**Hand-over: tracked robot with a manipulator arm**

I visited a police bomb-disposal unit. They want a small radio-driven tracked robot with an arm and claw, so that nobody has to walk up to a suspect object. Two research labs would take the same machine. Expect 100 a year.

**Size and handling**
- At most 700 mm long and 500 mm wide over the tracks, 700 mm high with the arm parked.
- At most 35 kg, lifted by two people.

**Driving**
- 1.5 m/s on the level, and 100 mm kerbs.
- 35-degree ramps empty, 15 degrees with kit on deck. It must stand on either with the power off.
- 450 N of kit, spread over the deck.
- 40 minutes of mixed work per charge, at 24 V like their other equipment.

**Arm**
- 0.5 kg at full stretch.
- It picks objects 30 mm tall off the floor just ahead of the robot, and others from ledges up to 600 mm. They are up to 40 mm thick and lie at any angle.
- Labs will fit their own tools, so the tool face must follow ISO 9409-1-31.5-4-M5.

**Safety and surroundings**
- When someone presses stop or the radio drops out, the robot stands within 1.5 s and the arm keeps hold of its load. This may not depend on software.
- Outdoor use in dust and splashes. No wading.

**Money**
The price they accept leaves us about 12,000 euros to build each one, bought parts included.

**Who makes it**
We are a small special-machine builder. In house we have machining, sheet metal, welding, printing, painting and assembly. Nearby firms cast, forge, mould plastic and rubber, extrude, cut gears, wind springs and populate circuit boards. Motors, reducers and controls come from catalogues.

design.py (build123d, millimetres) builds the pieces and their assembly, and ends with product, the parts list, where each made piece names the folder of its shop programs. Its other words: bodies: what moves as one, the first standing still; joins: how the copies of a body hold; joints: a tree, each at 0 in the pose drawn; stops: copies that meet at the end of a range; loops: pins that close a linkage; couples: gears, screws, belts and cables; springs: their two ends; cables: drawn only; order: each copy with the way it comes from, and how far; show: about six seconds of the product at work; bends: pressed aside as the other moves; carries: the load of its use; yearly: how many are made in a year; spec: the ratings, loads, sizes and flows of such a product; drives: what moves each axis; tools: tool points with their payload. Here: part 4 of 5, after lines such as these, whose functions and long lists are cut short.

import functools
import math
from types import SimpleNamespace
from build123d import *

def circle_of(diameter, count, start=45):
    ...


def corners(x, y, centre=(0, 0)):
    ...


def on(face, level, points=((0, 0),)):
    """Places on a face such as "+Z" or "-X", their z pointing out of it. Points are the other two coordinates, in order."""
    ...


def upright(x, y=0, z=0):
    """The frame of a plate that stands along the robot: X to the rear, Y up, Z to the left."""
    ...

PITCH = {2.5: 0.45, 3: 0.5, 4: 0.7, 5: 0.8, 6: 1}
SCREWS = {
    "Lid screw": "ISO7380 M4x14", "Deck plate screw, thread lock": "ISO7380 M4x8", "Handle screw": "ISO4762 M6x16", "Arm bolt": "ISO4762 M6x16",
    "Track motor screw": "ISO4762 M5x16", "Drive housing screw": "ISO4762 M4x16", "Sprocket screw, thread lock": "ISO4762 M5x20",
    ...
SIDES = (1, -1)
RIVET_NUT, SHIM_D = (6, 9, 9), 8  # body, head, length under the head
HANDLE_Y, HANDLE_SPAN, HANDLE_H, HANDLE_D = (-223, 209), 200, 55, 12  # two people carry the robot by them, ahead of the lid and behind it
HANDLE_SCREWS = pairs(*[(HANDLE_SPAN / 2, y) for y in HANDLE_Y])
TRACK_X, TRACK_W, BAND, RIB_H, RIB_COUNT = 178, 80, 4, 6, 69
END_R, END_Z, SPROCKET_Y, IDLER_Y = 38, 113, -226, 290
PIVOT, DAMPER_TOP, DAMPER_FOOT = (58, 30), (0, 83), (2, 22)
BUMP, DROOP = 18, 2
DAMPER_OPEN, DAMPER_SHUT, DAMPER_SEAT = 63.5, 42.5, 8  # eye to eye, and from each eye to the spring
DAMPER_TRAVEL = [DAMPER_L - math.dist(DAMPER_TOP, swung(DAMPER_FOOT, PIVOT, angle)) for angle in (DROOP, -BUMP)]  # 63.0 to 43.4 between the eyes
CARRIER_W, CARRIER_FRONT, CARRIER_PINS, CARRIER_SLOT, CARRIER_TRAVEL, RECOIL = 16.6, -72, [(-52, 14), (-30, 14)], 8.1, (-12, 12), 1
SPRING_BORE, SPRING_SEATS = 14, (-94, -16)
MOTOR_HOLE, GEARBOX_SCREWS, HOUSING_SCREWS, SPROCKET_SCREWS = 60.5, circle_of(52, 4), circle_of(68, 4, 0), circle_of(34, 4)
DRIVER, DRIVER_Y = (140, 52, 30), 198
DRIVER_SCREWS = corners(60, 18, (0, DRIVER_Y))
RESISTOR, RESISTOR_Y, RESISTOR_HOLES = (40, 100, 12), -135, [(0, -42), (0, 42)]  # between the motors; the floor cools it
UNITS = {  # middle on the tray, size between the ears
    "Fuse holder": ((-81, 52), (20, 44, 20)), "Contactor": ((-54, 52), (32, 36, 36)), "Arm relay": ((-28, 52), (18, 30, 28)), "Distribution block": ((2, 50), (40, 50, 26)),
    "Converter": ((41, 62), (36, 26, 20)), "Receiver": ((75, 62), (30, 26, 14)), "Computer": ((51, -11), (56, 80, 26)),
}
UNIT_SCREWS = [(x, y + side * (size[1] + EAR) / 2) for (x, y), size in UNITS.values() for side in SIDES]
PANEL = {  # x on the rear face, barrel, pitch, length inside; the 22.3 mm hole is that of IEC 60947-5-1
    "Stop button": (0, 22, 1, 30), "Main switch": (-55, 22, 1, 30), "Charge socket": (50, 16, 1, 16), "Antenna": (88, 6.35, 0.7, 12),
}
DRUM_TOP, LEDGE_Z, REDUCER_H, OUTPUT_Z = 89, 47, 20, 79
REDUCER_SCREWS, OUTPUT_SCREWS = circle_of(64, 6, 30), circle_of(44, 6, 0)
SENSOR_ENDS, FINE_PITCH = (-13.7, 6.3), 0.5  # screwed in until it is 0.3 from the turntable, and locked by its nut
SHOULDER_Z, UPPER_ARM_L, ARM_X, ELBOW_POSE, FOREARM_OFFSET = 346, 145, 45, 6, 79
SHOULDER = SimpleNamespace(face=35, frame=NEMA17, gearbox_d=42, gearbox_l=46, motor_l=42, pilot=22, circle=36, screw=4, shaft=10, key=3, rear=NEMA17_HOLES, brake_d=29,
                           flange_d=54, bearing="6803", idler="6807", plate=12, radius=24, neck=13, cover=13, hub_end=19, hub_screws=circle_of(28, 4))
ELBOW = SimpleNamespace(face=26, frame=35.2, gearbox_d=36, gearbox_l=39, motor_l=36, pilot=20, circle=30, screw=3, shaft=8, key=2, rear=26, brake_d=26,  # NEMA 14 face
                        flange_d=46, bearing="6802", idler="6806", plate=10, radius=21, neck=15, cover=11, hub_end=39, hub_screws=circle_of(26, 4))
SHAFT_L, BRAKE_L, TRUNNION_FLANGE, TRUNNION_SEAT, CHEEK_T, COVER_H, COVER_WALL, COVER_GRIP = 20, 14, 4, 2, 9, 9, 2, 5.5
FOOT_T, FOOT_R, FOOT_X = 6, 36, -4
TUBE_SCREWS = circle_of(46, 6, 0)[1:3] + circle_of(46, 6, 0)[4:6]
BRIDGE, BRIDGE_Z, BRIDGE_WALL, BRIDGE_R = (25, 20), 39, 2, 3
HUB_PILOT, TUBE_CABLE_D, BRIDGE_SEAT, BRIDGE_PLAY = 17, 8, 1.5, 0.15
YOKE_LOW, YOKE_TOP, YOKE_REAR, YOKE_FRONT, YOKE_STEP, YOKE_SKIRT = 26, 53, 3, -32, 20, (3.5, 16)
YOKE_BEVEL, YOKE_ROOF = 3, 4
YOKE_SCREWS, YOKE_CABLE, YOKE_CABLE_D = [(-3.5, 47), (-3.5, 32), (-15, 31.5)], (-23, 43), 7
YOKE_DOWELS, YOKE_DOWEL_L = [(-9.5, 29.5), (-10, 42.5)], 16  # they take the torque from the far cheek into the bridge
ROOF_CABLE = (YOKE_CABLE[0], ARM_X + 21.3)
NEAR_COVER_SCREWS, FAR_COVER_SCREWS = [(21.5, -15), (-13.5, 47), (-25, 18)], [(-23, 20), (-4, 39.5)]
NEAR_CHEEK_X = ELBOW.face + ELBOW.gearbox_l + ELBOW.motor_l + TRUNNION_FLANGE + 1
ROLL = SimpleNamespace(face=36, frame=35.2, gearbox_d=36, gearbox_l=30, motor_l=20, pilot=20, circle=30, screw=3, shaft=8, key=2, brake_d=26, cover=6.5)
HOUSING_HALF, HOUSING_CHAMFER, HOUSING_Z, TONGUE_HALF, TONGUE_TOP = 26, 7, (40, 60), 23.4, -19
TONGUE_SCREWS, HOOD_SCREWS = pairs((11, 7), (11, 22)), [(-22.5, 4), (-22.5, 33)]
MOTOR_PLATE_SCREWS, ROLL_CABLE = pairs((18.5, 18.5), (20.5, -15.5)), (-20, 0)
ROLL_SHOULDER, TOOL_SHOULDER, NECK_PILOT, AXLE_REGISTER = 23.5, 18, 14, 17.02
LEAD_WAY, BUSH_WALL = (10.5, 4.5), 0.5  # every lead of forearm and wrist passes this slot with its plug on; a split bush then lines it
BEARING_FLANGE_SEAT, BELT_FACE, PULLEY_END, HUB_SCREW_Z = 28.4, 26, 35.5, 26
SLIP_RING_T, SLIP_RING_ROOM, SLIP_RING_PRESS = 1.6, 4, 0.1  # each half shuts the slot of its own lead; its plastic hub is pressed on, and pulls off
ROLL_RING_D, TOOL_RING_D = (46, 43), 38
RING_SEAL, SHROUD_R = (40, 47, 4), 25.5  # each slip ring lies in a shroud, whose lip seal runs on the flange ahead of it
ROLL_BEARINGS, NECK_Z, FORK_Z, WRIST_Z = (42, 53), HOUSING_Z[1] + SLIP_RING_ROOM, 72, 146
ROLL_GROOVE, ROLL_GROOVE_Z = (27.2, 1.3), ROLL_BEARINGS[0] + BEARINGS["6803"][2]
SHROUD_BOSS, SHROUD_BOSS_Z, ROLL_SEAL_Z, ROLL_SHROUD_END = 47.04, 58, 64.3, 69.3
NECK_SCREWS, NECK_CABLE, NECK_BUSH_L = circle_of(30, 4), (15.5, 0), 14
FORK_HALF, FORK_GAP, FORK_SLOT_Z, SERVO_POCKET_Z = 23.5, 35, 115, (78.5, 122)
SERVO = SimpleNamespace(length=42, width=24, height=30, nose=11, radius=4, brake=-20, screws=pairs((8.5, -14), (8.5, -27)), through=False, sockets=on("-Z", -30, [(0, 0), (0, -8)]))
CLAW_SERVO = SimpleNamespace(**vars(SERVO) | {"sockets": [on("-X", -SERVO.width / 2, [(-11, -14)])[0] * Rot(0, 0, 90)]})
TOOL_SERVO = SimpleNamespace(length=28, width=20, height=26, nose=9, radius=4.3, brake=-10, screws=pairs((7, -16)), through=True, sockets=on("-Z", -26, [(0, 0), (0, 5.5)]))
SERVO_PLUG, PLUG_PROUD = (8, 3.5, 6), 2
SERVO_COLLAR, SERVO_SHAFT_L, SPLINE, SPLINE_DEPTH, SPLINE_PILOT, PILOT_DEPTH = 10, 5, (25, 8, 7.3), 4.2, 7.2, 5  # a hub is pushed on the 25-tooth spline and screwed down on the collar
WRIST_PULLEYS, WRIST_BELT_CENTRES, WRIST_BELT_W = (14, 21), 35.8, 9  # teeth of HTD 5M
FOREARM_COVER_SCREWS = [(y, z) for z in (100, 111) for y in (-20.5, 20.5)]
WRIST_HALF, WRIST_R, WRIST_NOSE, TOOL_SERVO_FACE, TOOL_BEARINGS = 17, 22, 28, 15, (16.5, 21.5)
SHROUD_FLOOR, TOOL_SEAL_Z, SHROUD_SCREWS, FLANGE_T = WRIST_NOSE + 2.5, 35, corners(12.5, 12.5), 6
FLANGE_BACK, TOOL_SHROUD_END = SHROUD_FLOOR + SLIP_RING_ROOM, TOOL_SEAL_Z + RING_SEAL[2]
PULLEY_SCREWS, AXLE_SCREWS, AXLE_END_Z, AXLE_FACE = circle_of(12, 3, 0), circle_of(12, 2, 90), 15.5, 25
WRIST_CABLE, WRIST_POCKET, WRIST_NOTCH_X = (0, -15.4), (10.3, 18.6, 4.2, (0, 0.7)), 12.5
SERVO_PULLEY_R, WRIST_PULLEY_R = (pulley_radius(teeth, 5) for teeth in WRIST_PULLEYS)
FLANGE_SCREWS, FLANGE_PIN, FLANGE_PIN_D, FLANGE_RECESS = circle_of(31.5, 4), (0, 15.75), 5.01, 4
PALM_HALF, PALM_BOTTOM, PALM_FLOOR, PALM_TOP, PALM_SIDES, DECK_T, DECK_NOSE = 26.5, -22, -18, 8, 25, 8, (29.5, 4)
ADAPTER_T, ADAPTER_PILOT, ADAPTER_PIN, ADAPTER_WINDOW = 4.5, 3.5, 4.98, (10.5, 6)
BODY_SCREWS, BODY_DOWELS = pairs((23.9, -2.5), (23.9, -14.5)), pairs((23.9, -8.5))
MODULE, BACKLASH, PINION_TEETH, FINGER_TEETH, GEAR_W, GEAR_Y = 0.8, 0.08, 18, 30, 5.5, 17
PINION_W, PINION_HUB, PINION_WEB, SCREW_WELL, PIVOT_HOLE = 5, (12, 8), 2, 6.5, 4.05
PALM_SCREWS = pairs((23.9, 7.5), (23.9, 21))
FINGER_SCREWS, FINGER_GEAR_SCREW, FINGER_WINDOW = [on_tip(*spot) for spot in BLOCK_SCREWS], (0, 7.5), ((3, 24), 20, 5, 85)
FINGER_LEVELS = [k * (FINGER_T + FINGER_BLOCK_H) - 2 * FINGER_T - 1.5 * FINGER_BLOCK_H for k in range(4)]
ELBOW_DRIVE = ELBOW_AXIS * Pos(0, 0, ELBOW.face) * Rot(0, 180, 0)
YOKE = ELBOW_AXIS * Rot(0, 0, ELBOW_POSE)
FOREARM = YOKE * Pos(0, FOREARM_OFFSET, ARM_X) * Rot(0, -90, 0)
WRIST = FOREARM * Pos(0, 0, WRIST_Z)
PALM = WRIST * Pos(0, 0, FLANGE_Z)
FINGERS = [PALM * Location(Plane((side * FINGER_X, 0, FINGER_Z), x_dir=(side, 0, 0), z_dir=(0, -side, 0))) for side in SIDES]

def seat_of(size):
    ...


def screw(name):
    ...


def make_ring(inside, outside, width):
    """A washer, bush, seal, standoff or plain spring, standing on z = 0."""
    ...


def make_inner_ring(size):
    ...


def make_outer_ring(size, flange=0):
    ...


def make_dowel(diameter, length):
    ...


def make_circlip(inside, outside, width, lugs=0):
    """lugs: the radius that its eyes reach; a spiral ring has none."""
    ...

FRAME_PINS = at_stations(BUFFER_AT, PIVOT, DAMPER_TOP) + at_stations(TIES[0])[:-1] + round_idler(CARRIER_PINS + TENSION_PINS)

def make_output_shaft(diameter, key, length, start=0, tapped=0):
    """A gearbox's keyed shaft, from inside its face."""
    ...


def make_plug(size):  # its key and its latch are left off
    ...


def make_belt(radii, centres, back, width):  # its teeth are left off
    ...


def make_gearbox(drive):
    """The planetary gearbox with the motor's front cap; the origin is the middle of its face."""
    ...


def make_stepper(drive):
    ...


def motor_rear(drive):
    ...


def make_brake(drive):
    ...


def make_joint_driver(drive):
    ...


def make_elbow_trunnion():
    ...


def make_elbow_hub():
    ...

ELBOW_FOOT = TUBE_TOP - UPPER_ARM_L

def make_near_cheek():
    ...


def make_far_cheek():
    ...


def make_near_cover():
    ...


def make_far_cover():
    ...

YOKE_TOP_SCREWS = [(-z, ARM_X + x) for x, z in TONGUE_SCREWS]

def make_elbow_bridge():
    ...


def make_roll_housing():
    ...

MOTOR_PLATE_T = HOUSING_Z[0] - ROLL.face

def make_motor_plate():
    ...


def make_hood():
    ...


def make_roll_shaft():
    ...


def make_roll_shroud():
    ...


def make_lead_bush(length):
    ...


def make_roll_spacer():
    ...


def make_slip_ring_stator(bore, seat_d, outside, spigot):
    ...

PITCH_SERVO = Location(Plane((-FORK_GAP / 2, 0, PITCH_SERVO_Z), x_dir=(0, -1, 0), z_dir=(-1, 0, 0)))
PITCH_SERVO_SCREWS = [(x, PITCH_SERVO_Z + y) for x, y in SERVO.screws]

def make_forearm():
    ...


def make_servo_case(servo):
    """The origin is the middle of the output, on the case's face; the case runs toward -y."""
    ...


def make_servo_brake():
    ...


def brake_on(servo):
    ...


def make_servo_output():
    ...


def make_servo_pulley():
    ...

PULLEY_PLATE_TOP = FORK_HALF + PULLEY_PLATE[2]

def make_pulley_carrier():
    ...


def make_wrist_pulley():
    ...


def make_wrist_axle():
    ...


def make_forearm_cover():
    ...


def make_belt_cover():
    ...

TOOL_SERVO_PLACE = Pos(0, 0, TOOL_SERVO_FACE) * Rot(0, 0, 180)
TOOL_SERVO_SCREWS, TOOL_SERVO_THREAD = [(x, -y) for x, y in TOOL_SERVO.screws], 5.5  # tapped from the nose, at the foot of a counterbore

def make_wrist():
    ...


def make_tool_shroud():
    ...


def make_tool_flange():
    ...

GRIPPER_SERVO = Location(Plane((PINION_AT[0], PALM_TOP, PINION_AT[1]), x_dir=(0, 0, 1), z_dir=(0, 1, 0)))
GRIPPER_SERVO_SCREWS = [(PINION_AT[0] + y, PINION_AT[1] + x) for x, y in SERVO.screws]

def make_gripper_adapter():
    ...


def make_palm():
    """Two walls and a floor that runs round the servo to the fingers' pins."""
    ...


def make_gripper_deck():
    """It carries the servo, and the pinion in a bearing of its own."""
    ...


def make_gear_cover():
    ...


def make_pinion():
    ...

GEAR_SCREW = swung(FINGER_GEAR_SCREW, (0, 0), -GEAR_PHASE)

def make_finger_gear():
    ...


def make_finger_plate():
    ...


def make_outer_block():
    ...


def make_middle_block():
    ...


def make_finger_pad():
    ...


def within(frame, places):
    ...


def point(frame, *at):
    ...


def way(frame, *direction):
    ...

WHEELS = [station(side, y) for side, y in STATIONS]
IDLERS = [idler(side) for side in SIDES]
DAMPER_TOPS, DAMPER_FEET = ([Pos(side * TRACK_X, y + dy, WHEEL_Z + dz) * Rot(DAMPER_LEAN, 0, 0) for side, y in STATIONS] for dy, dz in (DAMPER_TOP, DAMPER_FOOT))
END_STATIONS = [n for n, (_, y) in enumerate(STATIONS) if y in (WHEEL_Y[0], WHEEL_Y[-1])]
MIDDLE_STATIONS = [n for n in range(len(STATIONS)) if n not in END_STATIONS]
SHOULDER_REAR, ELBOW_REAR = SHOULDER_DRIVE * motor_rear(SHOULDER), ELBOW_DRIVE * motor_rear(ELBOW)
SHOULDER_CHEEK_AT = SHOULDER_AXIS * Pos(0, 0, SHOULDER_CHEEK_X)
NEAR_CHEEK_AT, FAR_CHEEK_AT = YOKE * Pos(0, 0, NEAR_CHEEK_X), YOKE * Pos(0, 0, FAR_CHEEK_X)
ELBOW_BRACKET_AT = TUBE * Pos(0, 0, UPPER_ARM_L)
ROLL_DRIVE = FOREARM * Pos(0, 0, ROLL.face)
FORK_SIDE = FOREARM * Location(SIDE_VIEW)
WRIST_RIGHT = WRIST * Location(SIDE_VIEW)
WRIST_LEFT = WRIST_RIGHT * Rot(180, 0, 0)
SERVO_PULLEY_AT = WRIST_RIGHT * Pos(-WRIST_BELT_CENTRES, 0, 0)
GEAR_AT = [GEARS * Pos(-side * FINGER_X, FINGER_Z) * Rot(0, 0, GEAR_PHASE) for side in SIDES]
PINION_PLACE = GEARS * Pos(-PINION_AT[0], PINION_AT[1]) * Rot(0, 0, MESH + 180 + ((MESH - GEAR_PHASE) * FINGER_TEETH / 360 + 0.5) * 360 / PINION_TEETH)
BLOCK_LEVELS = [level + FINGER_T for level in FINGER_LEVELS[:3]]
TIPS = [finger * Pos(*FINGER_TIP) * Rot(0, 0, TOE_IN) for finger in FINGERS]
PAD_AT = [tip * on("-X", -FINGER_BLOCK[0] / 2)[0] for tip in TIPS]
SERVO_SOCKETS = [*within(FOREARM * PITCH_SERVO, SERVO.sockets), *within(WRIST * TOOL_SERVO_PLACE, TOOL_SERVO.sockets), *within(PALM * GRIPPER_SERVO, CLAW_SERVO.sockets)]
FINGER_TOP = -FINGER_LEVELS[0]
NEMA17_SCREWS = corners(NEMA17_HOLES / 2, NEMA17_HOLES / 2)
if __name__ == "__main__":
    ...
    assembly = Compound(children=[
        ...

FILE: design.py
        *[ELBOW_BRACKET_AT * place * screw("Elbow bracket screw") for place in on("+Z", ELBOW_FOOT + FOOT_T, TUBE_SCREWS)],  # Elbow bracket screw
        ELBOW_DRIVE * make_gearbox(ELBOW),  # Elbow gearbox-1
        ELBOW_DRIVE * make_stepper(ELBOW),  # Elbow motor-1
        ELBOW_REAR * make_brake(ELBOW),  # Elbow brake-1
        ELBOW_REAR * Pos(0, 0, BRAKE_L) * make_joint_driver(ELBOW),  # Elbow driver-1
        ELBOW_DRIVE * Rot(0, 0, -ELBOW_POSE) * make_output_shaft(ELBOW.shaft - 0.02, ELBOW.key, SHAFT_L, 4, 4),  # Elbow output shaft-1
        *[ELBOW_DRIVE * place * screw("Elbow gearbox screw") for place in on("+Z", ELBOW.plate, circle_of(ELBOW.circle, 4))],  # Elbow gearbox screw
        ELBOW_REAR * make_elbow_trunnion(),  # Elbow trunnion-1
        *[ELBOW_REAR * place * screw("Elbow trunnion screw") for place in on("+Z", TRUNNION_SEAT, corners(ELBOW.rear / 2, ELBOW.rear / 2))],  # Elbow trunnion screw

        ELBOW_DRIVE * Pos(0, 0, ELBOW.plate - 5) * make_outer_ring("6802"),  # Elbow bearing outer ring-1
        ELBOW_DRIVE * Pos(0, 0, ELBOW.plate - 5) * make_inner_ring("6802"),  # Elbow bearing inner ring-1
        ELBOW_REAR * Pos(0, 0, BRAKE_L - 7) * make_outer_ring("6806"),  # Elbow cheek bearing outer ring-1
        ELBOW_REAR * Pos(0, 0, BRAKE_L - 7) * make_inner_ring("6806"),  # Elbow cheek bearing inner ring-1
        ELBOW_DRIVE * Rot(0, 0, -ELBOW_POSE) * make_elbow_hub(),  # Elbow hub-1
        ELBOW_DRIVE * Pos(0, 0, SHAFT_L) * make_ring(4.3, 9, 0.8),  # Elbow shaft washer-1
        ELBOW_DRIVE * Pos(0, 0, SHAFT_L + 0.8) * screw("Elbow shaft screw"),  # Elbow shaft screw-1
        FAR_CHEEK_AT * make_far_cheek(),  # Far cheek-1
        NEAR_CHEEK_AT * make_near_cheek(),  # Near cheek-1
        YOKE * make_elbow_bridge(),  # Elbow bridge-1
        *[FAR_CHEEK_AT * place * make_dowel(3, YOKE_DOWEL_L) for place in on("+Z", -CHEEK_T, YOKE_DOWELS)],  # Elbow dowel
        YOKE * on("-Z", NEAR_CHEEK_X, [YOKE_CABLE])[0] * make_ring(YOKE_CABLE_D - 1, YOKE_CABLE_D, 14),  # Yoke cable bush-1
        YOKE * on("-Y", YOKE_TOP, [ROOF_CABLE])[0] * make_ring(TUBE_CABLE_D - 1, TUBE_CABLE_D, YOKE_ROOF),  # Roof cable bush-1
        *[place * make_ring(YOKE_CABLE_D - 1, YOKE_CABLE_D, CHEEK_T) for place in (SHOULDER_CHEEK_AT * Pos(0, BRIDGE_Z, -CHEEK_T), NEAR_CHEEK_AT * Pos(*YOKE_CABLE))],  # Cheek cable bush
        *[FAR_CHEEK_AT * place * screw("Elbow hub screw") for place in on("-Z", -CHEEK_T, ELBOW.hub_screws)],  # Elbow hub screw
        *[place * screw("Elbow cheek screw") for place in within(FAR_CHEEK_AT, on("-Z", -CHEEK_T, YOKE_SCREWS)) + within(NEAR_CHEEK_AT, on("+Z", CHEEK_T, YOKE_SCREWS))],  # Elbow cheek screw
        FAR_CHEEK_AT * Pos(0, 0, -CHEEK_T) * make_far_cover(),  # Far cover-1
        NEAR_CHEEK_AT * Pos(0, 0, CHEEK_T) * make_near_cover(),  # Near cover-1
        *[place * screw("Elbow cover screw") for place in within(FAR_CHEEK_AT, on("-Z", -CHEEK_T - COVER_GRIP, FAR_COVER_SCREWS))
          + within(NEAR_CHEEK_AT, on("+Z", CHEEK_T + COVER_GRIP, NEAR_COVER_SCREWS))],  # Elbow cover screw

        FOREARM * make_roll_housing(),  # Roll housing-1
        *[YOKE * place * screw("Roll housing screw") for place in on("-Y", YOKE_TOP - YOKE_ROOF, YOKE_TOP_SCREWS)],  # Roll housing screw
        ROLL_DRIVE * make_motor_plate(),  # Motor plate-1
        *[FOREARM * place * screw("Motor plate screw") for place in on("-Z", ROLL.face, MOTOR_PLATE_SCREWS)],  # Motor plate screw
        ROLL_DRIVE * make_gearbox(ROLL),  # Roll gearbox-1
        ROLL_DRIVE * make_stepper(ROLL),  # Roll motor-1
        ROLL_DRIVE * motor_rear(ROLL) * make_brake(ROLL),  # Roll brake-1
        ROLL_DRIVE * motor_rear(ROLL) * Pos(0, 0, BRAKE_L) * make_joint_driver(ROLL),  # Roll driver-1
        ROLL_DRIVE * make_output_shaft(ROLL.shaft - 0.02, ROLL.key, SHAFT_L, 4),  # Roll output shaft-1
        *[ROLL_DRIVE * place * screw("Roll gearbox screw") for place in on("+Z", MOTOR_PLATE_T, circle_of(ROLL.circle, 4))],  # Roll gearbox screw
        FOREARM * make_hood(),  # Hood-1
        *[FOREARM * place * screw("Hood screw") for place in on("+X", HOUSING_HALF, HOOD_SCREWS) + on("-X", -HOUSING_HALF, HOOD_SCREWS)],  # Hood screw
        *[FOREARM * Pos(0, 0, z) * make_outer_ring("6803") for z in ROLL_BEARINGS],  # Roll bearing outer ring
        *[FOREARM * Pos(0, 0, z) * make_inner_ring("6803") for z in ROLL_BEARINGS],  # Roll bearing inner ring
        FOREARM * Pos(0, 0, ROLL_GROOVE_Z + 0.05) * make_circlip(23, ROLL_GROOVE[0], 1.2),  # Roll housing circlip-1
        FOREARM * Pos(0, 0, ROLL_BEARINGS[0] + 5) * make_roll_spacer(),  # Roll spacer-1
        FOREARM * Pos(0, 0, HOUSING_Z[1]) * make_slip_ring_stator(22.5, seat_of("6803") + SLIP_RING_PRESS, ROLL_RING_D[0], 1.9),  # Roll slip ring stator-1
        FOREARM * Pos(0, 0, NECK_Z - SLIP_RING_T) * make_ring(19.5 - SLIP_RING_PRESS, ROLL_RING_D[1], SLIP_RING_T),  # Roll slip ring rotor-1
        FOREARM * make_roll_shroud(),  # Roll shroud-1
        *[place * make_ring(*RING_SEAL) for place in (FOREARM * Pos(0, 0, ROLL_SEAL_Z), WRIST * Pos(0, 0, TOOL_SEAL_Z))],  # Slip ring seal
        FOREARM * make_roll_shaft(),  # Roll shaft-1
        FOREARM * Pos(*NECK_CABLE, NECK_Z) * Rot(0, 0, 90) * make_lead_bush(NECK_BUSH_L),  # Neck cable bush-1
        FOREARM * Pos(0, 0, 40.95) * make_circlip(16.2, 19.8, 1),  # Roll circlip-1

        FOREARM * make_forearm(),  # Forearm-1
        *[FOREARM * place * screw("Forearm screw") for place in on("-Z", NECK_Z + 3.3, NECK_SCREWS)],  # Forearm screw
        FOREARM * PITCH_SERVO * make_servo_case(SERVO),  # Pitch servo case-1
        FOREARM * PITCH_SERVO * brake_on(SERVO) * make_servo_brake(),  # Pitch servo brake-1
        SERVO_PULLEY_AT * Pos(0, 0, FORK_GAP / 2) * make_servo_output(),  # Pitch servo output-1
        *[FOREARM * place * screw("Pitch servo screw") for place in on("-X", -PULLEY_PLATE_TOP, PITCH_SERVO_SCREWS)],  # Pitch servo screw
        *[place * Pos(0, 0, PLUG_PROUD - SERVO_PLUG[2]) * make_plug(SERVO_PLUG) for place in SERVO_SOCKETS],  # Servo plug
        SERVO_PULLEY_AT * make_pulley_carrier(),  # Pulley carrier-1
        SERVO_PULLEY_AT * Pos(0, 0, PULLEY_PLATE_TOP - 7) * make_outer_ring("3801"),  # Pulley bearing outer ring-1
        SERVO_PULLEY_AT * Pos(0, 0, PULLEY_PLATE_TOP - 7) * make_inner_ring("3801"),  # Pulley bearing inner ring-1
        SERVO_PULLEY_AT * make_servo_pulley(),  # Servo pulley-1
        SERVO_PULLEY_AT * Pos(0, 0, HUB_SCREW_Z) * screw("Servo pulley screw"),  # Servo pulley screw-1
        WRIST_RIGHT * make_wrist_pulley(),  # Wrist pulley-1
        WRIST_RIGHT * Pos(0, 0, BELT_FACE + 0.25) * make_belt((WRIST_PULLEY_R, SERVO_PULLEY_R), WRIST_BELT_CENTRES, 1.7, WRIST_BELT_W),  # Wrist belt-1
        WRIST_LEFT * make_wrist_axle(),  # Wrist axle-1
        WRIST_LEFT * Pos(0, 0, AXLE_END_Z) * make_lead_bush(AXLE_FACE - AXLE_END_Z),  # Wrist cable bush-1
        *[place * screw("Wrist axle screw") for place in within(WRIST_RIGHT, on("+Z", AXLE_FACE, PULLEY_SCREWS)) + within(WRIST_LEFT, on("+Z", AXLE_FACE, AXLE_SCREWS))],  # Wrist axle screw
        *[frame * Pos(0, 0, FORK_HALF - 5) * make_outer_ring("6803", 1) for frame in (WRIST_RIGHT, WRIST_LEFT)],  # Wrist bearing outer ring
        *[frame * Pos(0, 0, FORK_HALF - 5) * make_inner_ring("6803") for frame in (WRIST_RIGHT, WRIST_LEFT)],  # Wrist bearing inner ring
        FORK_SIDE * Pos(0, 0, FORK_HALF) * make_belt_cover(),  # Belt cover-1
        FORK_SIDE * Pos(0, 0, -FORK_HALF) * make_forearm_cover(),  # Forearm cover-1
        *[FOREARM * place * screw("Forearm cover screw") for place in on("-X", -FORK_HALF - 3, FOREARM_COVER_SCREWS) + on("+X", FORK_HALF + 3, FOREARM_COVER_SCREWS)],  # Forearm cover screw

        WRIST * make_wrist(),  # Wrist-1
        WRIST * TOOL_SERVO_PLACE * make_servo_case(TOOL_SERVO),  # Tool servo case-1
        WRIST * TOOL_SERVO_PLACE * brake_on(TOOL_SERVO) * make_servo_brake(),  # Tool servo brake-1
        WRIST * Pos(0, 0, TOOL_SERVO_FACE) * make_servo_output(),  # Tool servo output-1
        *[WRIST * place * screw("Tool servo screw") for place in on("-Z", TOOL_SERVO_FACE - TOOL_SERVO.height, TOOL_SERVO_SCREWS)],  # Tool servo screw
        *[WRIST * Pos(0, 0, z) * make_outer_ring("6801") for z in TOOL_BEARINGS],  # Tool bearing outer ring
        *[WRIST * Pos(0, 0, z) * make_inner_ring("6801") for z in TOOL_BEARINGS],  # Tool bearing inner ring
        WRIST * make_tool_shroud(),  # Tool shroud-1
        *[WRIST * place * screw("Tool shroud screw") for place in on("+Z", SHROUD_FLOOR, SHROUD_SCREWS)],  # Tool shroud screw
        WRIST * Pos(0, 0, SHROUD_FLOOR) * make_slip_ring_stator(15.5, TOOL_SHOULDER + SLIP_RING_PRESS, TOOL_RING_D, 2),  # Tool slip ring stator-1
        WRIST * Pos(0, 0, FLANGE_BACK - SLIP_RING_T) * make_ring(14 - SLIP_RING_PRESS, TOOL_RING_D, SLIP_RING_T),  # Tool slip ring rotor-1
        WRIST * make_tool_flange(),  # Tool flange-1
        WRIST * Pos(*WRIST_CABLE, FLANGE_BACK) * make_lead_bush(FLANGE_T - 1),  # Flange cable bush-1
        WRIST * Pos(0, 0, HUB_SCREW_Z) * screw("Tool flange screw"),  # Tool flange screw-1

        PALM * make_gripper_adapter(),  # Gripper adapter-1
        PALM * Pos(*FLANGE_PIN, ADAPTER_T - 10) * make_dowel(5, 10),  # Flange pin-1
        *[PALM * place * make_dowel(3, 8) for place in on("+Z", 0, BODY_DOWELS)],  # Gripper dowel
        *[PALM * place * screw("Gripper screw") for place in on("+Z", ADAPTER_T, FLANGE_SCREWS)],  # Gripper screw
        PALM * make_palm(),  # Gripper body-1
        *[PALM * place * screw("Gripper body screw") for place in on("+Z", PALM_SIDES, BODY_SCREWS)],  # Gripper body screw
        PALM * Pos(0, PALM_TOP, 0) * make_gripper_deck(),  # Gripper deck-1
        PALM * GRIPPER_SERVO * make_servo_case(CLAW_SERVO),  # Gripper servo case-1
        PALM * GRIPPER_SERVO * brake_on(CLAW_SERVO) * make_servo_brake(),  # Gripper servo brake-1
        PINION_PLACE * Pos(0, 0, PALM_TOP - GEAR_Y) * make_servo_output(),  # Gripper servo output-1
        *[PALM * place * screw("Gripper servo screw") for place in on("+Y", PALM_TOP + DECK_T - 3, GRIPPER_SERVO_SCREWS)],  # Gripper servo screw
        PALM * make_gear_cover(),  # Gear cover-1
        *[PALM * place * screw("Gripper deck screw") for place in on("+Y", PALM_TOP + DECK_T + 2.5, PALM_SCREWS)],  # Gripper deck screw
        PINION_PLACE * Pos(0, 0, -PINION_HUB[1]) * make_outer_ring("3801"),  # Pinion bearing outer ring-1
        PINION_PLACE * Pos(0, 0, -PINION_HUB[1]) * make_inner_ring("3801"),  # Pinion bearing inner ring-1
        PINION_PLACE * make_pinion(),  # Pinion-1
        PINION_PLACE * Pos(0, 0, PINION_WEB) * screw("Pinion screw"),  # Pinion screw-1
        *[finger * Pos(0, 0, -25) * make_dowel(4, 50) for finger in FINGERS],  # Finger pin
        *[place * make_finger_gear() for place in GEAR_AT],  # Finger gear
        *[place * Pos(*GEAR_SCREW, FINGER_TOP - GEAR_Y) * screw("Finger gear screw") for place in GEAR_AT],  # Finger gear screw
        *[finger * Pos(0, 0, z) * make_finger_plate() for finger in FINGERS for z in FINGER_LEVELS],  # Finger plate
        *[tip * Pos(0, 0, z) * make_outer_block() for tip in TIPS for z in BLOCK_LEVELS[::2]],  # Outer finger block
        *[tip * Pos(0, 0, BLOCK_LEVELS[1]) * make_middle_block() for tip in TIPS],  # Middle finger block
        *[finger * place * screw("Finger screw") for finger in FINGERS for place in on("-Z", -FINGER_TOP, FINGER_SCREWS) + on("+Z", FINGER_TOP, FINGER_SCREWS)],  # Finger screw
        *[place * make_finger_pad() for place in PAD_AT],  # Finger pad
    ])


# ================================================================ the product
def made(name, material, finish, **more):
    return {name: {"folder": name.lower().replace(" ", "_"), "material": material, "finish": finish, **more}}


def all_made(names, material, finish):
    return {name: piece for name in names for piece in made(name, material, finish).values()}


def bought(what, material, finish, grams, threads=()):
    return {"bought": what, "material": material, "finish": finish, "grams": grams, **({"threads": list(threads)} if threads else {})}


def tapped(places, size, depth, male=False, pitch=None):
    return [{"male": male, "d": size, "pitch": pitch or PITCH[size], "from": list(place.position), "to": point(place, 0, 0, -depth)} for place in places]


def bearing(name, size, grams=None):
    """Both rings; sizes that the catalogue doesn't list come with their mass."""
    if grams is None:
        return {f"{name} {ring} ring": {"bought": f"BEARING {size}"} for ring in ("outer", "inner")}
    return {f"{name} {ring} ring": bought(f"sealed ball bearing {size}", "steel", "steel", grams * share) for ring, share in (("outer", 0.6), ("inner", 0.4))}


def geared_stepper(name, drive, what, grams):
    gearbox, motor, brake, driver, shaft = grams
    rear = tapped(on("-Z", -drive.gearbox_l - drive.motor_l, corners(drive.rear / 2, drive.rear / 2)), 3, 5) if drive is not ROLL else ()
    return {f"{name} gearbox": bought(what, "steel", BRONZE, gearbox, tapped(on("+Z", 0, circle_of(drive.circle, 4)), drive.screw, 8)),
            f"{name} motor": bought(what, "steel", "#4a4036 paint", motor, rear),
            f"{name} brake": bought(what, "steel", "zinc steel", brake),
            f"{name} driver": bought(what, "FR4", "green plastic", driver),
            f"{name} output shaft": bought(what, "steel", "steel", shaft, tapped(on("+Z", SHAFT_L), 4, 10) if drive is not ROLL else ())}


def bus_servo(name, servo, what, grams):
    return {f"{name} case": bought(what, "aluminium", "black plastic", grams - 3, () if servo.through else tapped(on("+Z", 0, servo.screws), 2.5, 6)),
            f"{name} brake": bought(what, "steel", "blackened steel", 8),
            f"{name} output": bought(what, "steel", "steel", 3, tapped(on("+Z", SERVO_SHAFT_L), 3, 7))}


def panel_part(name, what, finish, grams):
    _, barrel, pitch, inside = PANEL[name]
    return {name: bought(what, "brass", finish, grams, tapped(on("+Z", 0), barrel, inside, True, pitch))}


def panel_nut(size, pitch, grams):
    return bought(f"panel nut {size} x {pitch}", "brass", "nickel", grams, tapped(on("+Z", 3), size, 3, pitch=pitch))


GLOSS, BLACK, BRONZE, NYLON = "#1d1e20 paint", "#242426 anodised", "#a8875c paint", "#242426 plastic"
ALUMINIUM = "aluminium 6061-T6"
TRACK_MOTOR = "brushless gear motor 24 V 300 W 3000 rpm 1 N m, 60 mm frame, right-angle planetary gearbox 6.25:1, spring brake 2 N m 11 W, with encoder"
BASE_STEPPER = "closed-loop stepper motor NEMA 17 0.3 N m 24 V, with spring brake 0.1 N m, encoder and RS-485 driver"
BASE_REDUCER = "strain wave reducer size 14, 80:1, hollow shaft, with crossed roller bearing"
DAMPER = f"oil damper {DAMPER_OPEN} mm eye to eye, {DAMPER_OPEN - DAMPER_SHUT:g} mm stroke"
SERVO_NAME = "bus servo 24 V, 1.6 N m rated, 4.5 N m stall, 45 rpm, with a spring brake that holds 2.7 N m, magnetic encoder and 25T spline"
ROLL_RING, TOOL_RING = "pancake slip ring, 4 ways, 5 A", "miniature pancake slip ring, 4 ways, 3 A"
BLACK_SCREWS = list(SCREWS)[list(SCREWS).index("Drum screw"):] + ["Arm bolt"]

PIECES = {
    **all_made(["Hull floor", "Hull deck", "Hull side", "Lid"], "steel DC01", GLOSS),
    **all_made(["Doubler", "Left coaming", "Right coaming", "End coaming", "Cross member", "Arm seat", "Lifting bar"], "mild steel S235", GLOSS),
    **all_made(["Outer side plate", "Inner side plate", "Tension block"], "mild steel S235", "#38393b paint"),
    **all_made(["Swing arm", "Idler carrier", "Drive housing", "Hull spacer", "Frame spacer"], ALUMINIUM, BLACK),
    **all_made(["Wheel disc", "Idler disc", "Sprocket"], "acetal (POM)", "#38393b plastic"),
    **all_made(["Wheel axle", "Frame pin"], "stainless steel 303", "stainless steel"),
    **all_made(["Hub washer", "Drive spacer", "Roll spacer", "Cable sleeve", "Input shaft", "Motor plate", "Shoulder bracket", "Elbow bracket",
                "Roll shroud", "Servo pulley", "Pulley carrier", "Wrist pulley", "Wrist axle"], ALUMINIUM, "aluminium"),
    **made("Tray", "aluminium 5052-H32", "aluminium"), **made("Battery strap", "aluminium 5052-H32", GLOSS),
    **all_made(["Arm plate", "Base drum", "Turntable", "Shoulder trunnion", "Upper arm", "Shoulder cap", "Shoulder bridge", "Shoulder cheek", "Elbow trunnion", "Near cheek",
                "Far cheek", "Elbow bridge", "Roll housing", "Roll shaft", "Forearm", "Wrist", "Tool shroud", "Tool flange", "Gripper adapter", "Gripper body", "Gripper deck",
                "Finger plate", "Outer finger block", "Middle finger block"], ALUMINIUM, BLACK),
    **all_made(["Shoulder hub", "Elbow hub"], "steel C45", "#a8875c zinc steel"),
    **all_made(["Pod cover", "Shoulder cover", "Near cover", "Far cover", "Hood", "Belt cover", "Forearm cover", "Gear cover"], "PA12", NYLON),
    **all_made(["Pinion", "Finger gear"], "alloy steel 42CrMo4", "blackened steel"),
    **made("Deck plate", "aluminium 5052-H32", "#b9babc paint"),
    **all_made(["Lid gasket", "Deck gasket", "Arm gasket", "Vent filter", "Battery pad"], "foam", "black foam"),
    "Track": bought(f"endless rubber track {TRACK_W} x 19.3 x {RIB_COUNT}, two rows of lugs, drum-cured on a wound aramid cord", "rubber NR", "#303133 rubber", 860),
    **made("Finger pad", "rubber NBR", "black rubber"),
    **made("Drive shaft", "steel C45", "zinc steel"),
    **all_made(["Damper spring", "End damper spring", "Idler spring"], "spring steel", "blackened steel"),
    **made("Control board", "FR4", "green plastic"),
    **{name: {"bought": size, "finish": "blackened steel" if name in BLACK_SCREWS else "stainless steel"} for name, size in SCREWS.items()},
    **bearing("Wheel bearing", "608"), **bearing("Drive bearing", "6805"), **bearing("Input bearing", "6804"), **bearing("Shoulder bearing", "6803"),
    **bearing("Elbow bearing", "6802"), **bearing("Roll bearing", "6803"), **bearing("Tool bearing", "6801"),
    **bearing("Shoulder cheek bearing", "6807 35x47x7", 29), **bearing("Elbow cheek bearing", "6806 30x42x7", 25), **bearing("Wrist bearing", "F6803 17x26x5, flanged", 9),
    **bearing("Pulley bearing", "3801 12x21x7, double row", 8), **bearing("Pinion bearing", "3801 12x21x7, double row", 8),
    "Clinch nut": {"bought": "CLINCH M4"}, "Tray standoff": {"bought": "STANDOFF M4x10"}, "Board standoff": {"bought": "STANDOFF M3x10"},
    "Tension lock nut": {"bought": "ISO4035 M6"}, "Collar nut": {"bought": "ISO4035 M6"}, "Elbow shaft washer": {"bought": "ISO7089 M4"},
    "Base stop pin": {"bought": "ISO2338 4x12"}, "Finger pin": {"bought": "ISO2338 4x50"}, "Elbow dowel": {"bought": "ISO2338 3x16"},
    "Flange pin": {"bought": "ISO2338 5x10"}, "Gripper dowel": {"bought": "ISO2338 3x8"},
    "Handle": bought("carrying handle 200 mm, M6, rated 700 N", "aluminium", BLACK, 86, tapped(on("-Z", 0, [(0, side * HANDLE_SPAN / 2) for side in SIDES]), 6, 14)),
    "Rivet nut": bought("rivet nut M4, flat head, knurled", "steel", "zinc steel", 1.2, tapped(on("+Z", -3.5), 4, RIVET_NUT[2] - 3.5)),
    "Deck shim": bought("shim washer DIN 988 4x8x1", "stainless steel", "stainless steel", 0.3),
    "Sprocket sleeve": bought("knurled compression limiter 5.3x7x12", "steel", "zinc steel", 1.5),
    "Pivot bush": bought("sintered bronze bush 8x10x16", "bronze", "bronze", 3.2),
    "Shaft seal": bought("shaft lip seal 28x37x4", "rubber NBR", "black rubber", 4),
    "Slip ring seal": bought("shaft lip seal 40x47x4, without spring", "rubber NBR", "black rubber", 4.5),
    "Drive circlip": bought("circlip DIN 471 25x1.2", "spring steel", "blackened steel", 1.9) | {"flexible": True},
    "Housing circlip": bought("spiral retaining ring without lugs, for a 37 mm bore, 39x33x1.5", "spring steel", "blackened steel", 4.2) | {"flexible": True},
    "Roll circlip": bought("spiral retaining ring without lugs, for a 17 mm shaft, 16.2x19.8x1", "spring steel", "blackened steel", 0.8) | {"flexible": True},
    "Roll housing circlip": bought("spiral retaining ring without lugs, for a 26 mm bore, 27.2x23x1.2", "spring steel", "blackened steel", 1.5) | {"flexible": True},
    "Wheel circlip": bought("circlip DIN 472 22x1", "spring steel", "blackened steel", 1.1) | {"flexible": True},
    "Bearing spacer": bought("bearing spacer 8.2x11x10", "aluminium", "aluminium", 1.1),
    "Damper body": bought(DAMPER, "aluminium", "#303133 paint", 14), "Damper rod": bought(DAMPER, "steel", "steel", 6),
    "Spring retainer": bought("slotted spring retainer 15.5 mm, for a 4 mm damper rod", "aluminium", "#303133 paint", 0.6),
    "Buffer": bought("buffer sleeve 8x14x16, 90 Shore A", "rubber", "black rubber", 2),
    "Turntable grommet": bought("split cable grommet 30x8, for a 3.5 mm cable", "rubber", "black rubber", 6),
    "Pod grommet": bought("cable grommet 6 mm, for a 3 mm cable", "rubber", "black rubber", 0.2),
    "Arm plug": bought("plug, 10 ways, 5 A each, keyed and latching", "PA6", "black plastic", 4),
    "Servo plug": bought("plug, 4 ways, 3 A each, keyed", "PA6", "white plastic", 0.2),
    **{f"{name} cable bush": bought(f"nylon cable bush {size} mm", "PA6", "black plastic", 0.2)
       for name, size in (("Cheek", YOKE_CABLE_D), ("Yoke", YOKE_CABLE_D), ("Roof", TUBE_CABLE_D))},
    **{f"{name} cable bush": bought("split oval nylon cable bush {} x {} mm".format(*LEAD_WAY), "PA6", "black plastic", 0.2) for name in ("Neck", "Wrist", "Flange")},
    "Track gearbox": bought(TRACK_MOTOR, "steel", "steel", 950, tapped(on("+Z", 0, GEARBOX_SCREWS), 5, 10)),
    "Track motor": bought(TRACK_MOTOR, "steel", "black paint", 1200), "Track brake": bought(TRACK_MOTOR, "steel", "zinc steel", 430),
    "Track encoder": bought(TRACK_MOTOR, "ABS", "black plastic", 50),
    "Track motor shaft": bought(TRACK_MOTOR, "steel", "steel", 60),
    "Track driver": bought("dual brushless motor driver 24 V 2 x 30 A, with a hard-wired quick-stop input, brake chopper and RS-485", "aluminium", "aluminium", 380,
                           tapped(on("-Z", 0, [(x, y - DRIVER_Y) for x, y in DRIVER_SCREWS]), 4, 8)),
    "Braking resistor": bought("braking resistor 1 ohm, 1 kJ a stop, potted in a flat aluminium case", "aluminium", "aluminium", 110, tapped(on("-Z", 0, RESISTOR_HOLES), 4, 8)),
    "Battery": bought("lithium battery 24 V 10 Ah, 7S4P, with protection board, thermistor and insulated plugs", "PVC", "blue plastic", 1450),
    "Fuse holder": bought("fuse holder with MIDI fuse 40 A", "PA6", "black plastic", 45),
    "Contactor": bought("contactor 24 V 60 A DC, coil 3 W", "PA6", "grey plastic", 110),
    "Arm relay": bought("relay 24 V 20 A DC, coil 1.6 W, in a screw socket", "PA6", "black plastic", 40),
    "Distribution block": bought("fused distribution block 60 A, two poles and bus terminals, with a 10-way socket and blade fuses 3 A, 3 A, 3 A and 5 A", "PA6", "blue plastic", 110),
    "Converter": bought("DC-DC converter 24 V to 5 V 5 A", "aluminium", "aluminium", 45),
    "Receiver": bought("radio receiver 2.4 GHz 5 V, with antenna socket", "ABS", "black plastic", 18),
    "Computer": bought("single-board computer 5 V 15 W, in a finned case", "aluminium", "dark grey paint", 150),
    **panel_part("Stop button", "emergency stop button 22 mm, latching, normally closed, 24 V 3 A", "red plastic", 45),
    **panel_part("Main switch", "battery main switch 22 mm, 24 V 50 A", "black plastic", 55),
    **panel_part("Charge socket", "charge socket GX16, 2 poles, 5 A, with cap", "nickel", 18),
    **panel_part("Antenna", "stub antenna 2.4 GHz on an SMA bulkhead", "black plastic", 12),
    "Switch nut": panel_nut(22, 1, 5), "Socket nut": panel_nut(16, 1, 3), "Antenna nut": panel_nut(6.35, 0.7, 1),
    "Sensor nut": panel_nut(5, FINE_PITCH, 0.5) | {"finish": "blackened brass"},
    "Base motor": bought(BASE_STEPPER, "steel", "black paint", 225, tapped(on("-Z", 0, NEMA17_SCREWS), 3, 5)),
    "Base motor shaft": bought(BASE_STEPPER, "steel", "steel", 5), "Base brake": bought(BASE_STEPPER, "steel", "zinc steel", 40),
    "Base driver": bought(BASE_STEPPER, "FR4", "green plastic", 14),
    "Motor pulley": bought("pulley GT2 40 teeth, bore 5", "aluminium", "aluminium", 14, tapped(on("+X", 7, [(0, -5)]), 3, 4.5)),
    "Base pulley": bought("pulley GT2 48 teeth, bore 20", "aluminium", "aluminium", 18, tapped(on("+X", 14.5, [(0, -5)]), 3, 4.5)),
    "Base belt": bought("toothed belt GT2 208 x 6", "rubber CR", "black rubber", 2), "Wrist belt": bought("toothed belt HTD 5M 160 x 9", "rubber CR", "black rubber", 6),
    "Base reducer case": bought(BASE_REDUCER, "steel", "steel", 420), "Base reducer input": bought(BASE_REDUCER, "steel", "steel", 60),
    "Base reducer output": bought(BASE_REDUCER, "steel", "steel", 230, tapped(on("+Z", OUTPUT_Z - LEDGE_Z, OUTPUT_SCREWS), 3, 8)),
    "Home sensor": bought("inductive home sensor M5 x 0.5, 24 V, range 1.5 mm", "stainless steel", "blackened steel", 3, tapped(on("+Z", SENSOR_ENDS[1]), 5, 19, True, FINE_PITCH)),
    **geared_stepper("Shoulder", SHOULDER, "geared stepper actuator 24 V, 15 N m rated, 24 N m peak: NEMA 17, planetary gearbox 80:1, spring brake 0.3 N m in a ground housing, absolute encoder, RS-485 driver", (330, 250, 55, 6, 20)),
    **geared_stepper("Elbow", ELBOW, "geared stepper actuator 24 V, 6.5 N m rated, 10 N m peak: NEMA 14, planetary gearbox 64:1, spring brake 0.16 N m in a ground housing, absolute encoder, RS-485 driver", (200, 150, 42, 5, 12)),
    **geared_stepper("Roll", ROLL, "geared stepper actuator 24 V, 2 N m rated, 2.8 N m peak: NEMA 14 pancake, planetary gearbox 27:1, spring brake 0.06 N m, absolute encoder, RS-485 driver", (150, 80, 36, 5, 12)),
    **bus_servo("Pitch servo", SERVO, SERVO_NAME, 68), **bus_servo("Gripper servo", CLAW_SERVO, f"{SERVO_NAME}, socket at the side", 68),
    **bus_servo("Tool servo", TOOL_SERVO, "bus servo 24 V, 0.6 N m rated, 1.4 N m stall, 60 rpm, with a spring brake that holds 2 N m, magnetic encoder and 25T spline", 32),
    "Roll slip ring stator": bought(ROLL_RING, "FR4", "black plastic", 7), "Roll slip ring rotor": bought(ROLL_RING, "FR4", "black plastic", 5),

    "Tool slip ring stator": bought(TOOL_RING, "FR4", "black plastic", 4), "Tool slip ring rotor": bought(TOOL_RING, "FR4", "black plastic", 3),
}


def copies(name, count=1, lot=0):
    """The names of count copies of a piece; lot 1 gives the next count of them, and so on."""
    return [f"{name}-{lot * count + k + 1}" for k in range(count)]


def one(*names):
    return [f"{name}-1" for name in names]


def rings(name, k=0):
    return copies(f"{name} outer ring", 1, k) + copies(f"{name} inner ring", 1, k)


def put(names, direction=None, travel=0):
    return {"put": names, **({"from": list(direction), "travel": travel} if direction else {})}


def group(name, *steps):
    return {"group": name, "steps": list(steps)}


def hinge(name, parent, body, frame, limits=None, axis=(0, 0, 1), at=(0, 0, 0), **more):
    return {"name": name, "type": "hinge", "on": parent, "moves": body, "at": point(frame, *at), "axis": way(frame, *axis), **({"range": list(limits)} if limits else {}), **more}


def slide(body, parent, frame, limits, axis=(0, 0, 1), at=(0, 0, 0)):
    return hinge(body, parent, body, frame, limits, axis, at) | {"type": "slide"}


def wheel_copies(k, disc, lot):
    return [*copies("Wheel axle", 1, k), *copies(disc, 2, lot), *copies("Hub washer", 2, k), *copies("Wheel screw, thread lock", 2, k), *copies("Wheel bearing inner ring", 2, k),
            *copies("Bearing spacer", 1, k)]


def wheel_joins(k, holder):
    return [*pressed("Wheel bearing", holder, f"Wheel axle-{k + 1}", 2, k), [f"Wheel circlip-{k + 1}", holder, "snap"]]


def wheel_bearing_steps(k):
    return [put(names, X, 35) for names in (rings("Wheel bearing", 2 * k), copies("Bearing spacer", 1, k), rings("Wheel bearing", 2 * k + 1), copies("Wheel circlip", 1, k))]


def pressed(name, housing, shaft, count=1, lot=0):
    """A light press with retaining compound, which keeps the rings in their aluminium seats when these are warm"""
    return [[ring, holder, "press"] for kind, holder in (("outer", housing), ("inner", shaft)) for ring in copies(f"{name} {kind} ring", count, lot)]


X, Y, Z = Vector(1, 0, 0), Vector(0, 1, 0), Vector(0, 0, 1)
AHEAD, ABOVE = Vector(*way(FOREARM, 0, 0, 1)), Vector(*way(FOREARM, 0, 1, 0))
HANDS = ("left", "right")
bodies, joints, joins, stops, loops, couples, springs, bends, drives, order = {"hull": []}, [], [], [], [], [], [], [], [], []

# ---------------------------------------------------------------- the hull: MIG seams, ground flush; the doublers are stitch welded along their edges
joins += [[a, b, "weld"] for k in (1, 2) for a, b in (("Hull floor-1", f"Hull side-{k}"), ("Hull deck-1", f"Hull side-{k}"), (f"Doubler-{k}", f"Hull side-{k}"),
                                                      (f"End coaming-{k}", "Hull deck-1"), (f"End coaming-{k}", "Left coaming-1"), (f"End coaming-{k}", "Right coaming-1"),
                                                      (f"Cross member-{k}", "Left coaming-1"), (f"Cross member-{k}", "Right coaming-1"),
                                                      (f"Lifting bar-{k}", "Hull deck-1"), (f"Lifting bar-{k}", "Hull side-1"), (f"Lifting bar-{k}", "Hull side-2"))]
joins += [[*one("Hull floor", "Hull deck"), "weld"]]  # the corner seams along the brows of nose and tail
joins += [[coaming, "Hull deck-1", "weld"] for coaming in one("Left coaming", "Right coaming")]
joins += [[seat_copy, f"Cross member-{k // 2 + 1}", "weld"] for k, seat_copy in enumerate(copies("Arm seat", 4))]
joins += [[part, holder, "press"] for name, count, holder in (("Tray standoff", 4, "Hull floor-1"), ("Board standoff", 4, "Tray-1")) for part in copies(name, count)]
joins += [[nut, holder, "press"] for k, holder in enumerate(one("Lid", "Tray")) for nut in copies("Clinch nut", 2, k)]
joins += [[nut, holder, "crimp"] for nut, holder in zip(copies("Rivet nut", 8), 2 * one("Left coaming", "Right coaming") + 4 * one("End coaming"))]
joins += [[*one("Vent filter", "Hull floor"), "glue"], [*one("Deck gasket", "Lid"), "glue"], *([pad, "Battery strap-1", "glue"] for pad in copies("Battery pad", 6))]
order += [
    put(one("Hull floor")),
    *(step for k, side in enumerate(SIDES) for step in (
        group(f"{HANDS[k]} wall", put(copies("Hull side", 1, k)), put(copies("Doubler", 1, k), -side * X, 20)), put([f"@{HANDS[k]} wall"], side * X, 40))),
    group("deck", put(one("Left coaming")), put(copies("End coaming", 2), Z, 30), put(one("Right coaming"), Z, 30), put(copies("Cross member", 2), -Z, 30),
          put(copies("Arm seat", 4), Z, 20), put(one("Hull deck"), -Z, 50), put(copies("Lifting bar", 2), -Z, 20)),
    put(["@deck"], Z, 60),
    put(copies("Handle", 2), Z, 20), # their screws come down through the hatch, between the cross members, and go up from under the deck
    *({"put": [bolt], "path": [[0, 0, -40], [math.copysign(30, -x), math.copysign(95, -y), 0], [0, 0, 140]]} for bolt, (x, y) in zip(copies("Handle screw", 4), HANDLE_SCREWS)),
    put(copies("Tray standoff", 4), -Z, 20), put(copies("Rivet nut", 8), Z, 20), {"put": one("Vent filter"), "path": [[0, -90, 20], [0, 0, 130]]},
]

# ---------------------------------------------------------------- drive units, track frames and tracks
for k, (side, hand) in enumerate(zip(SIDES, HANDS)):
    out, five = side * X, range(5 * k, 5 * k + 5)
    mine = lambda name, count=1: copies(name, count, k)
    sprocket, idler_wheel, carrier, shaft, pins = f"{hand} sprocket", f"{hand} idler", f"{hand} carrier", f"Drive shaft-{k + 1}", mine("Frame pin", len(FRAME_PINS))
    bodies[sprocket] = [shaft, *mine("Track motor shaft"), *mine("Drive circlip"), *mine("Sprocket"), *mine("Sprocket sleeve", 4), *mine("Sprocket screw, thread lock", 4),
                        *mine("Drive bearing inner ring", 2), *mine("Drive spacer")]
    bodies[carrier] = [*mine("Idler carrier"), *copies("Wheel bearing outer ring", 2, 10 + k), *copies("Wheel circlip", 1, 10 + k)]
    bodies[idler_wheel] = wheel_copies(10 + k, "Idler disc", k)
    joints += [hinge(f"{hand} track", "hull", sprocket, upright(side * TRACK_X, SPROCKET_Y, END_Z)),
               slide(carrier, "hull", IDLERS[k], (-RECOIL, CARRIER_TRAVEL[1]), (1, 0, 0), (*CARRIER_PINS[1], 0)), hinge(idler_wheel, carrier, idler_wheel, IDLERS[k])]
    stops += [{"joint": carrier, "at": at, "between": [*mine("Idler carrier"), stop]} for at, stop in ((-RECOIL, *mine("Tension bolt")), (CARRIER_TRAVEL[1], pins[-4]))]
    springs.append({"copy": f"Idler spring-{k + 1}", **{end: [body, point(IDLERS[k], x, 0, 0)] for end, body, x in zip(("from", "to"), ("hull", carrier), SPRING_SEATS)}})
    bends += [[*mine("Track"), disc] for disc in mine("Idler disc", 2)]
    couples.append({"follows": idler_wheel, "drive": f"{hand} track", "between": [mine("Idler disc", 2)[0], *mine("Sprocket")], "belt": f"Track-{k + 1}"})
    drives.append({"joint": f"{hand} track", "by": mine("Track motor") + mine("Track motor shaft"), "rated": 5.8, "peak": 11.5, "speed": 2880, "brake": True})
    joins += pressed("Drive bearing", f"Drive housing-{k + 1}", shaft, 2, k) + wheel_joins(10 + k, f"Idler carrier-{k + 1}")
    joins += [[f"Shaft seal-{k + 1}", f"Drive housing-{k + 1}", "press"], [f"Drive circlip-{k + 1}", shaft, "snap"],
              [f"Housing circlip-{k + 1}", f"Drive housing-{k + 1}", "snap"], *([sleeve, f"Sprocket-{k + 1}", "press"] for sleeve in mine("Sprocket sleeve", 4)),
              *([part, f"Inner side plate-{k + 1}", "press"] for part in pins + mine("Hull spacer", 5))]
    for n in five:
        arm, wheel, damper, piston = (f"{name} {n + 1}" for name in ("swing arm", "road wheel", "damper", "damper rod"))
        its = lambda *names: [f"{name}-{n + 1}" for name in names]
        spring = f"End damper spring-{END_STATIONS.index(n) + 1}" if n in END_STATIONS else f"Damper spring-{MIDDLE_STATIONS.index(n) + 1}"
        bodies[arm] = [*its("Swing arm", "Pivot bush", "Damper foot screw", "Wheel circlip"), *copies("Stop screw", 2, n), *copies("Wheel bearing outer ring", 2, n)]
        bodies.update({wheel: wheel_copies(n, "Wheel disc", n), damper: its("Damper body"), piston: its("Damper rod", "Spring retainer")})
        joints += [hinge(arm, "hull", arm, WHEELS[n], (-DROOP, BUMP), (0, 0, -1), (*PIVOT, 0)), hinge(wheel, arm, wheel, WHEELS[n]),
                   hinge(damper, "hull", damper, DAMPER_TOPS[n], axis=(1, 0, 0)), slide(piston, damper, DAMPER_FEET[n], [round(end, 2) for end in DAMPER_TRAVEL])]
        couples.append({"follows": wheel, "drive": f"{hand} track", "between": [copies("Wheel disc", 2, n)[0], *mine("Sprocket")], "belt": f"Track-{k + 1}"})
        loops.append({"between": [piston, arm], "at": point(DAMPER_FEET[n], 0, 0, 0), "axis": [1, 0, 0]})
        stops += [{"joint": arm, "at": at, "between": [stop, f"Outer side plate-{k + 1}"]} for at, stop in zip((BUMP, -DROOP), copies("Stop screw", 2, n))]
        springs.append({"copy": spring, "from": [piston, point(DAMPER_FEET[n], 0, 0, DAMPER_SEAT)], "to": [damper, point(DAMPER_TOPS[n], 0, 0, -DAMPER_SEAT)]})
        bends.append(its("Buffer", "Swing arm"))
        joins += wheel_joins(n, f"Swing arm-{n + 1}") + [[*its("Pivot bush", "Swing arm"), "press"]]
        along_damper, across_damper = (Vector(*way(DAMPER_FEET[n], *direction)) for direction in ((0, 0, 1), (-1, 0, 0)))
        order += [group(damper, put(its("Damper body", "Damper rod")), put([spring], -along_damper, 60), put(its("Spring retainer"), across_damper, 20)),
                  group(f"station {n + 1}", put(its("Swing arm")), put(its("Pivot bush"), X, 25), *wheel_bearing_steps(n), put(copies("Stop screw", 2, n), out, 15),
                        put([f"@{damper}"], along_damper, 40), put(its("Damper foot screw"), out, 25))]
    axles = [*five, 10 + k]
    left_right = lambda name, lots: [put([copies(name, 2, n)[end] for n in lots], towards * X, 40) for end, towards in enumerate(SIDES)]
    order += [
        group(f"{hand} drive", put(mine("Drive housing")), put(rings("Drive bearing", 2 * k), out, 50), put(mine("Drive spacer"), out, 45), put(rings("Drive bearing", 2 * k + 1), out, 25),
              put(mine("Housing circlip"), out, 15), put(mine("Shaft seal"), out, 15), put([shaft], out, 60), put(mine("Drive circlip"), -out, 20)),
        put([f"@{hand} drive"], out, 30), put(mine("Drive housing screw", 4), out, 80),
        # the gear motor comes down through the hatch with its leads, and is pushed into the hollow shaft from inside
        {"put": [copy for part in ("gearbox", "motor", "brake", "encoder", "motor shaft") for copy in mine(f"Track {part}")],
         "path": [list(-42 * out), [0, 205, 0], list(-25 * out), [0, 0, 140]]},
        put(mine("Track motor screw", 4), out, 80),
        group(f"{hand} block", put(mine("Tension block")), put(mine("Tension lock nut"), -Y, 15), put(mine("Tension bolt"), -Y, 65)),
        # a vice shuts the spring until the collar's nuts go on the bolt's tip; they then hold it, and the tensioner drops over its four pins
        group(f"{hand} tensioner", put(mine("Idler carrier")), put(mine("Idler spring"), -Y, 85), put([f"@{hand} block"], -Y, 35),
              *({"put": [nut], "path": [[0, 9, 0], [0, 0, 20]], "aside": {f"Idler carrier-{k + 1}": [0, CARRIER_TRAVEL[1], 0]}} for nut in mine("Collar nut", 2)),
              *wheel_bearing_steps(10 + k)),
        group(f"{hand} frame", put(mine("Inner side plate")), put(pins, -out, 30), put(mine("Hull spacer", 5), -out, 20), put(mine("Frame spacer", 5), out, 30), put(mine("Buffer", 5), out, 30),
              *(put([f"@station {n + 1}"], out, 30) for n in five), put([f"@{hand} tensioner"], out, 30), put(mine("Outer side plate"), out, 20), put(mine("Frame screw", len(pins)), out, 20),
              put([f"Wheel axle-{n + 1}" for n in axles], out, 60), *left_right("Wheel disc", five), *left_right("Idler disc", [k]),
              *left_right("Hub washer", axles), *left_right("Wheel screw, thread lock", axles)),
        put([f"@{hand} frame"], out, 80), put(mine("Frame bolt", 5), out, 100),
        group(sprocket, put(mine("Sprocket")), put(mine("Sprocket sleeve", 4), out, 40)),
        put([f"@{sprocket}"], out, 90), put(mine("Sprocket screw, thread lock", 4), out, 50),
        # the endless track is worked over the wheels from the side, one at a time, while the tension bolt holds the idler drawn in
        {"put": mine("Track"), "in_place": "wound"},
    ]

# ---------------------------------------------------------------- electrics in the hull
joins += [[*one("Arm plug", "Distribution block"), "press"]]
order += [
    {"put": one("Track driver"), "path": [[0, -110, 0], [0, 0, 160]]}, put(copies("Track driver screw, thread lock", 4), -Z, 60),
    {"put": one("Braking resistor"), "path": [[0, 0, 5], [0, 170, 0], [0, 0, 150]]}, put(copies("Resistor screw, thread lock", 2), -Z, 60),
    put(one(*PANEL), Y, 110),
    *({"put": [nut], "path": [[0, -115, 0], [0, 0, 90]]} for nut in copies("Switch nut", 2) + one("Socket nut", "Antenna nut")),
    group("tray", put(one("Tray")), put(copies("Board standoff", 4) + copies("Clinch nut", 2, 1), -Z, 20), put(one("Control board"), Z, 20), put(copies("Board screw", 4), Z, 20),
          put(one(*UNITS), Z, 50), put(copies("Unit screw", len(UNIT_SCREWS)), Z, 50)),
    put(["@tray"], Z, 140), put(copies("Tray screw", 4), Z, 140),
    group("lid", put(one("Lid")), put(copies("Clinch nut", 2), -Z, 20), put(one("Deck gasket"), Z, 20)),
    put(one("Lid gasket"), Z, 20), put(["@lid"], Z, 30),
]

# ---------------------------------------------------------------- the arm
SHOULDER_UNIT, ELBOW_UNIT, ROLL_UNIT = (one(*(f"{name} {part}" for part in ("gearbox", "motor", "brake", "driver", "output shaft"))) for name in ("Shoulder", "Elbow", "Roll"))
PITCH_UNIT, TOOL_UNIT, GRIPPER_UNIT = (one(*(f"{name} servo {part}" for part in ("case", "brake", "output"))) for name in ("Pitch", "Tool", "Gripper"))
finger_copies = lambda k: [*copies("Finger plate", 4, k), *copies("Outer finger block", 2, k), *copies("Finger screw", 4, k),
                           *(copies(name, 1, k)[0] for name in ("Middle finger block", "Finger pad", "Finger gear", "Finger gear screw"))]
bodies.update({
    "base motor shaft": one("Base motor shaft", "Motor pulley", "Motor pulley set screw"),
    "base input": one("Input shaft", "Input set screw", "Base pulley", "Base pulley set screw", "Base reducer input", "Input bearing inner ring"),
    "turret": [*one("Base reducer output", "Turntable", "Cable sleeve", "Turntable grommet", "Shoulder bracket", "Shoulder trunnion", "Shoulder bearing outer ring", "Shoulder cheek bearing inner ring"),
               *SHOULDER_UNIT[:-1], *copies("Turntable screw", 6), *copies("Shoulder bracket screw", 4), *copies("Shoulder gearbox screw", 4), *copies("Shoulder trunnion screw", 4)],
    "upper arm": [*one("Upper arm", "Shoulder output shaft", "Shoulder hub", "Shoulder cap", "Shoulder cap screw", "Shoulder bridge", "Shoulder cheek", "Cheek cable bush", "Shoulder cover",
                       "Shoulder bearing inner ring", "Shoulder cheek bearing outer ring", "Elbow bracket", "Elbow trunnion", "Elbow bearing outer ring", "Elbow cheek bearing inner ring"),
                  *ELBOW_UNIT[:-1], *copies("Shoulder hub screw", 4), *copies("Bridge tie screw", 2), *copies("Shoulder cover screw", 3), *copies("Elbow bracket screw", 4),
                  *copies("Elbow gearbox screw", 4), *copies("Elbow trunnion screw", 4)],
    "elbow yoke": [*one("Elbow bridge", "Yoke cable bush", "Roof cable bush", "Elbow output shaft", "Elbow hub", "Elbow shaft washer", "Elbow shaft screw", "Far cheek", "Near cheek", "Far cover", "Near cover",
                        "Elbow bearing inner ring", "Elbow cheek bearing outer ring", "Roll housing", "Roll housing circlip", "Motor plate", "Hood", "Roll slip ring stator", "Roll shroud", "Slip ring seal"),
                   *ROLL_UNIT[:-1], "Cheek cable bush-2", *copies("Elbow dowel", 2), *copies("Elbow hub screw", 4), *copies("Elbow cheek screw", 6), *copies("Elbow cover screw", 5), *copies("Roll housing screw", 4),
                   *copies("Motor plate screw", 4), *copies("Roll gearbox screw", 4), *copies("Hood screw", 4), *copies("Roll bearing outer ring", 2)],
    "forearm": [*one("Forearm", "Roll output shaft", "Roll shaft", "Roll spacer", "Neck cable bush", "Roll circlip", "Roll slip ring rotor", "Wrist belt", "Belt cover", "Forearm cover"),
                *PITCH_UNIT[:-1], *one("Pulley carrier", "Pulley bearing outer ring"), *copies("Servo plug", 2),
                *copies("Roll bearing inner ring", 2), *copies("Forearm screw", 4), *copies("Pitch servo screw", 4), *copies("Wrist bearing outer ring", 2), *copies("Forearm cover screw", 8)],
    "servo pulley": one("Pitch servo output", "Servo pulley", "Servo pulley screw", "Pulley bearing inner ring"),
    "wrist": [*one("Wrist", "Wrist pulley", "Wrist axle", "Wrist cable bush", "Tool shroud", "Tool slip ring stator"), *copies("Wrist axle screw", 5), *copies("Wrist bearing inner ring", 2),
              *TOOL_UNIT[:-1], "Slip ring seal-2", *copies("Tool shroud screw", 4), *copies("Tool servo screw", 2), *copies("Tool bearing outer ring", 2), *copies("Servo plug", 2, 1)],
    "hand": [*one("Tool flange", "Flange cable bush", "Tool servo output", "Tool flange screw", "Tool slip ring rotor", "Gripper body", "Gripper deck", "Gear cover"), *GRIPPER_UNIT[:-1],
             *one("Gripper adapter", "Flange pin", "Pinion bearing outer ring"), *copies("Gripper dowel", 2), *copies("Gripper body screw", 4), "Servo plug-5",
             *copies("Tool bearing inner ring", 2), *copies("Gripper screw", 4), *copies("Gripper servo screw", 4), *copies("Gripper deck screw", 4), *copies("Finger pin", 2)],
    "pinion": one("Gripper servo output", "Pinion", "Pinion screw", "Pinion bearing inner ring"),
    "left finger": finger_copies(0),
    "right finger": finger_copies(1),
})
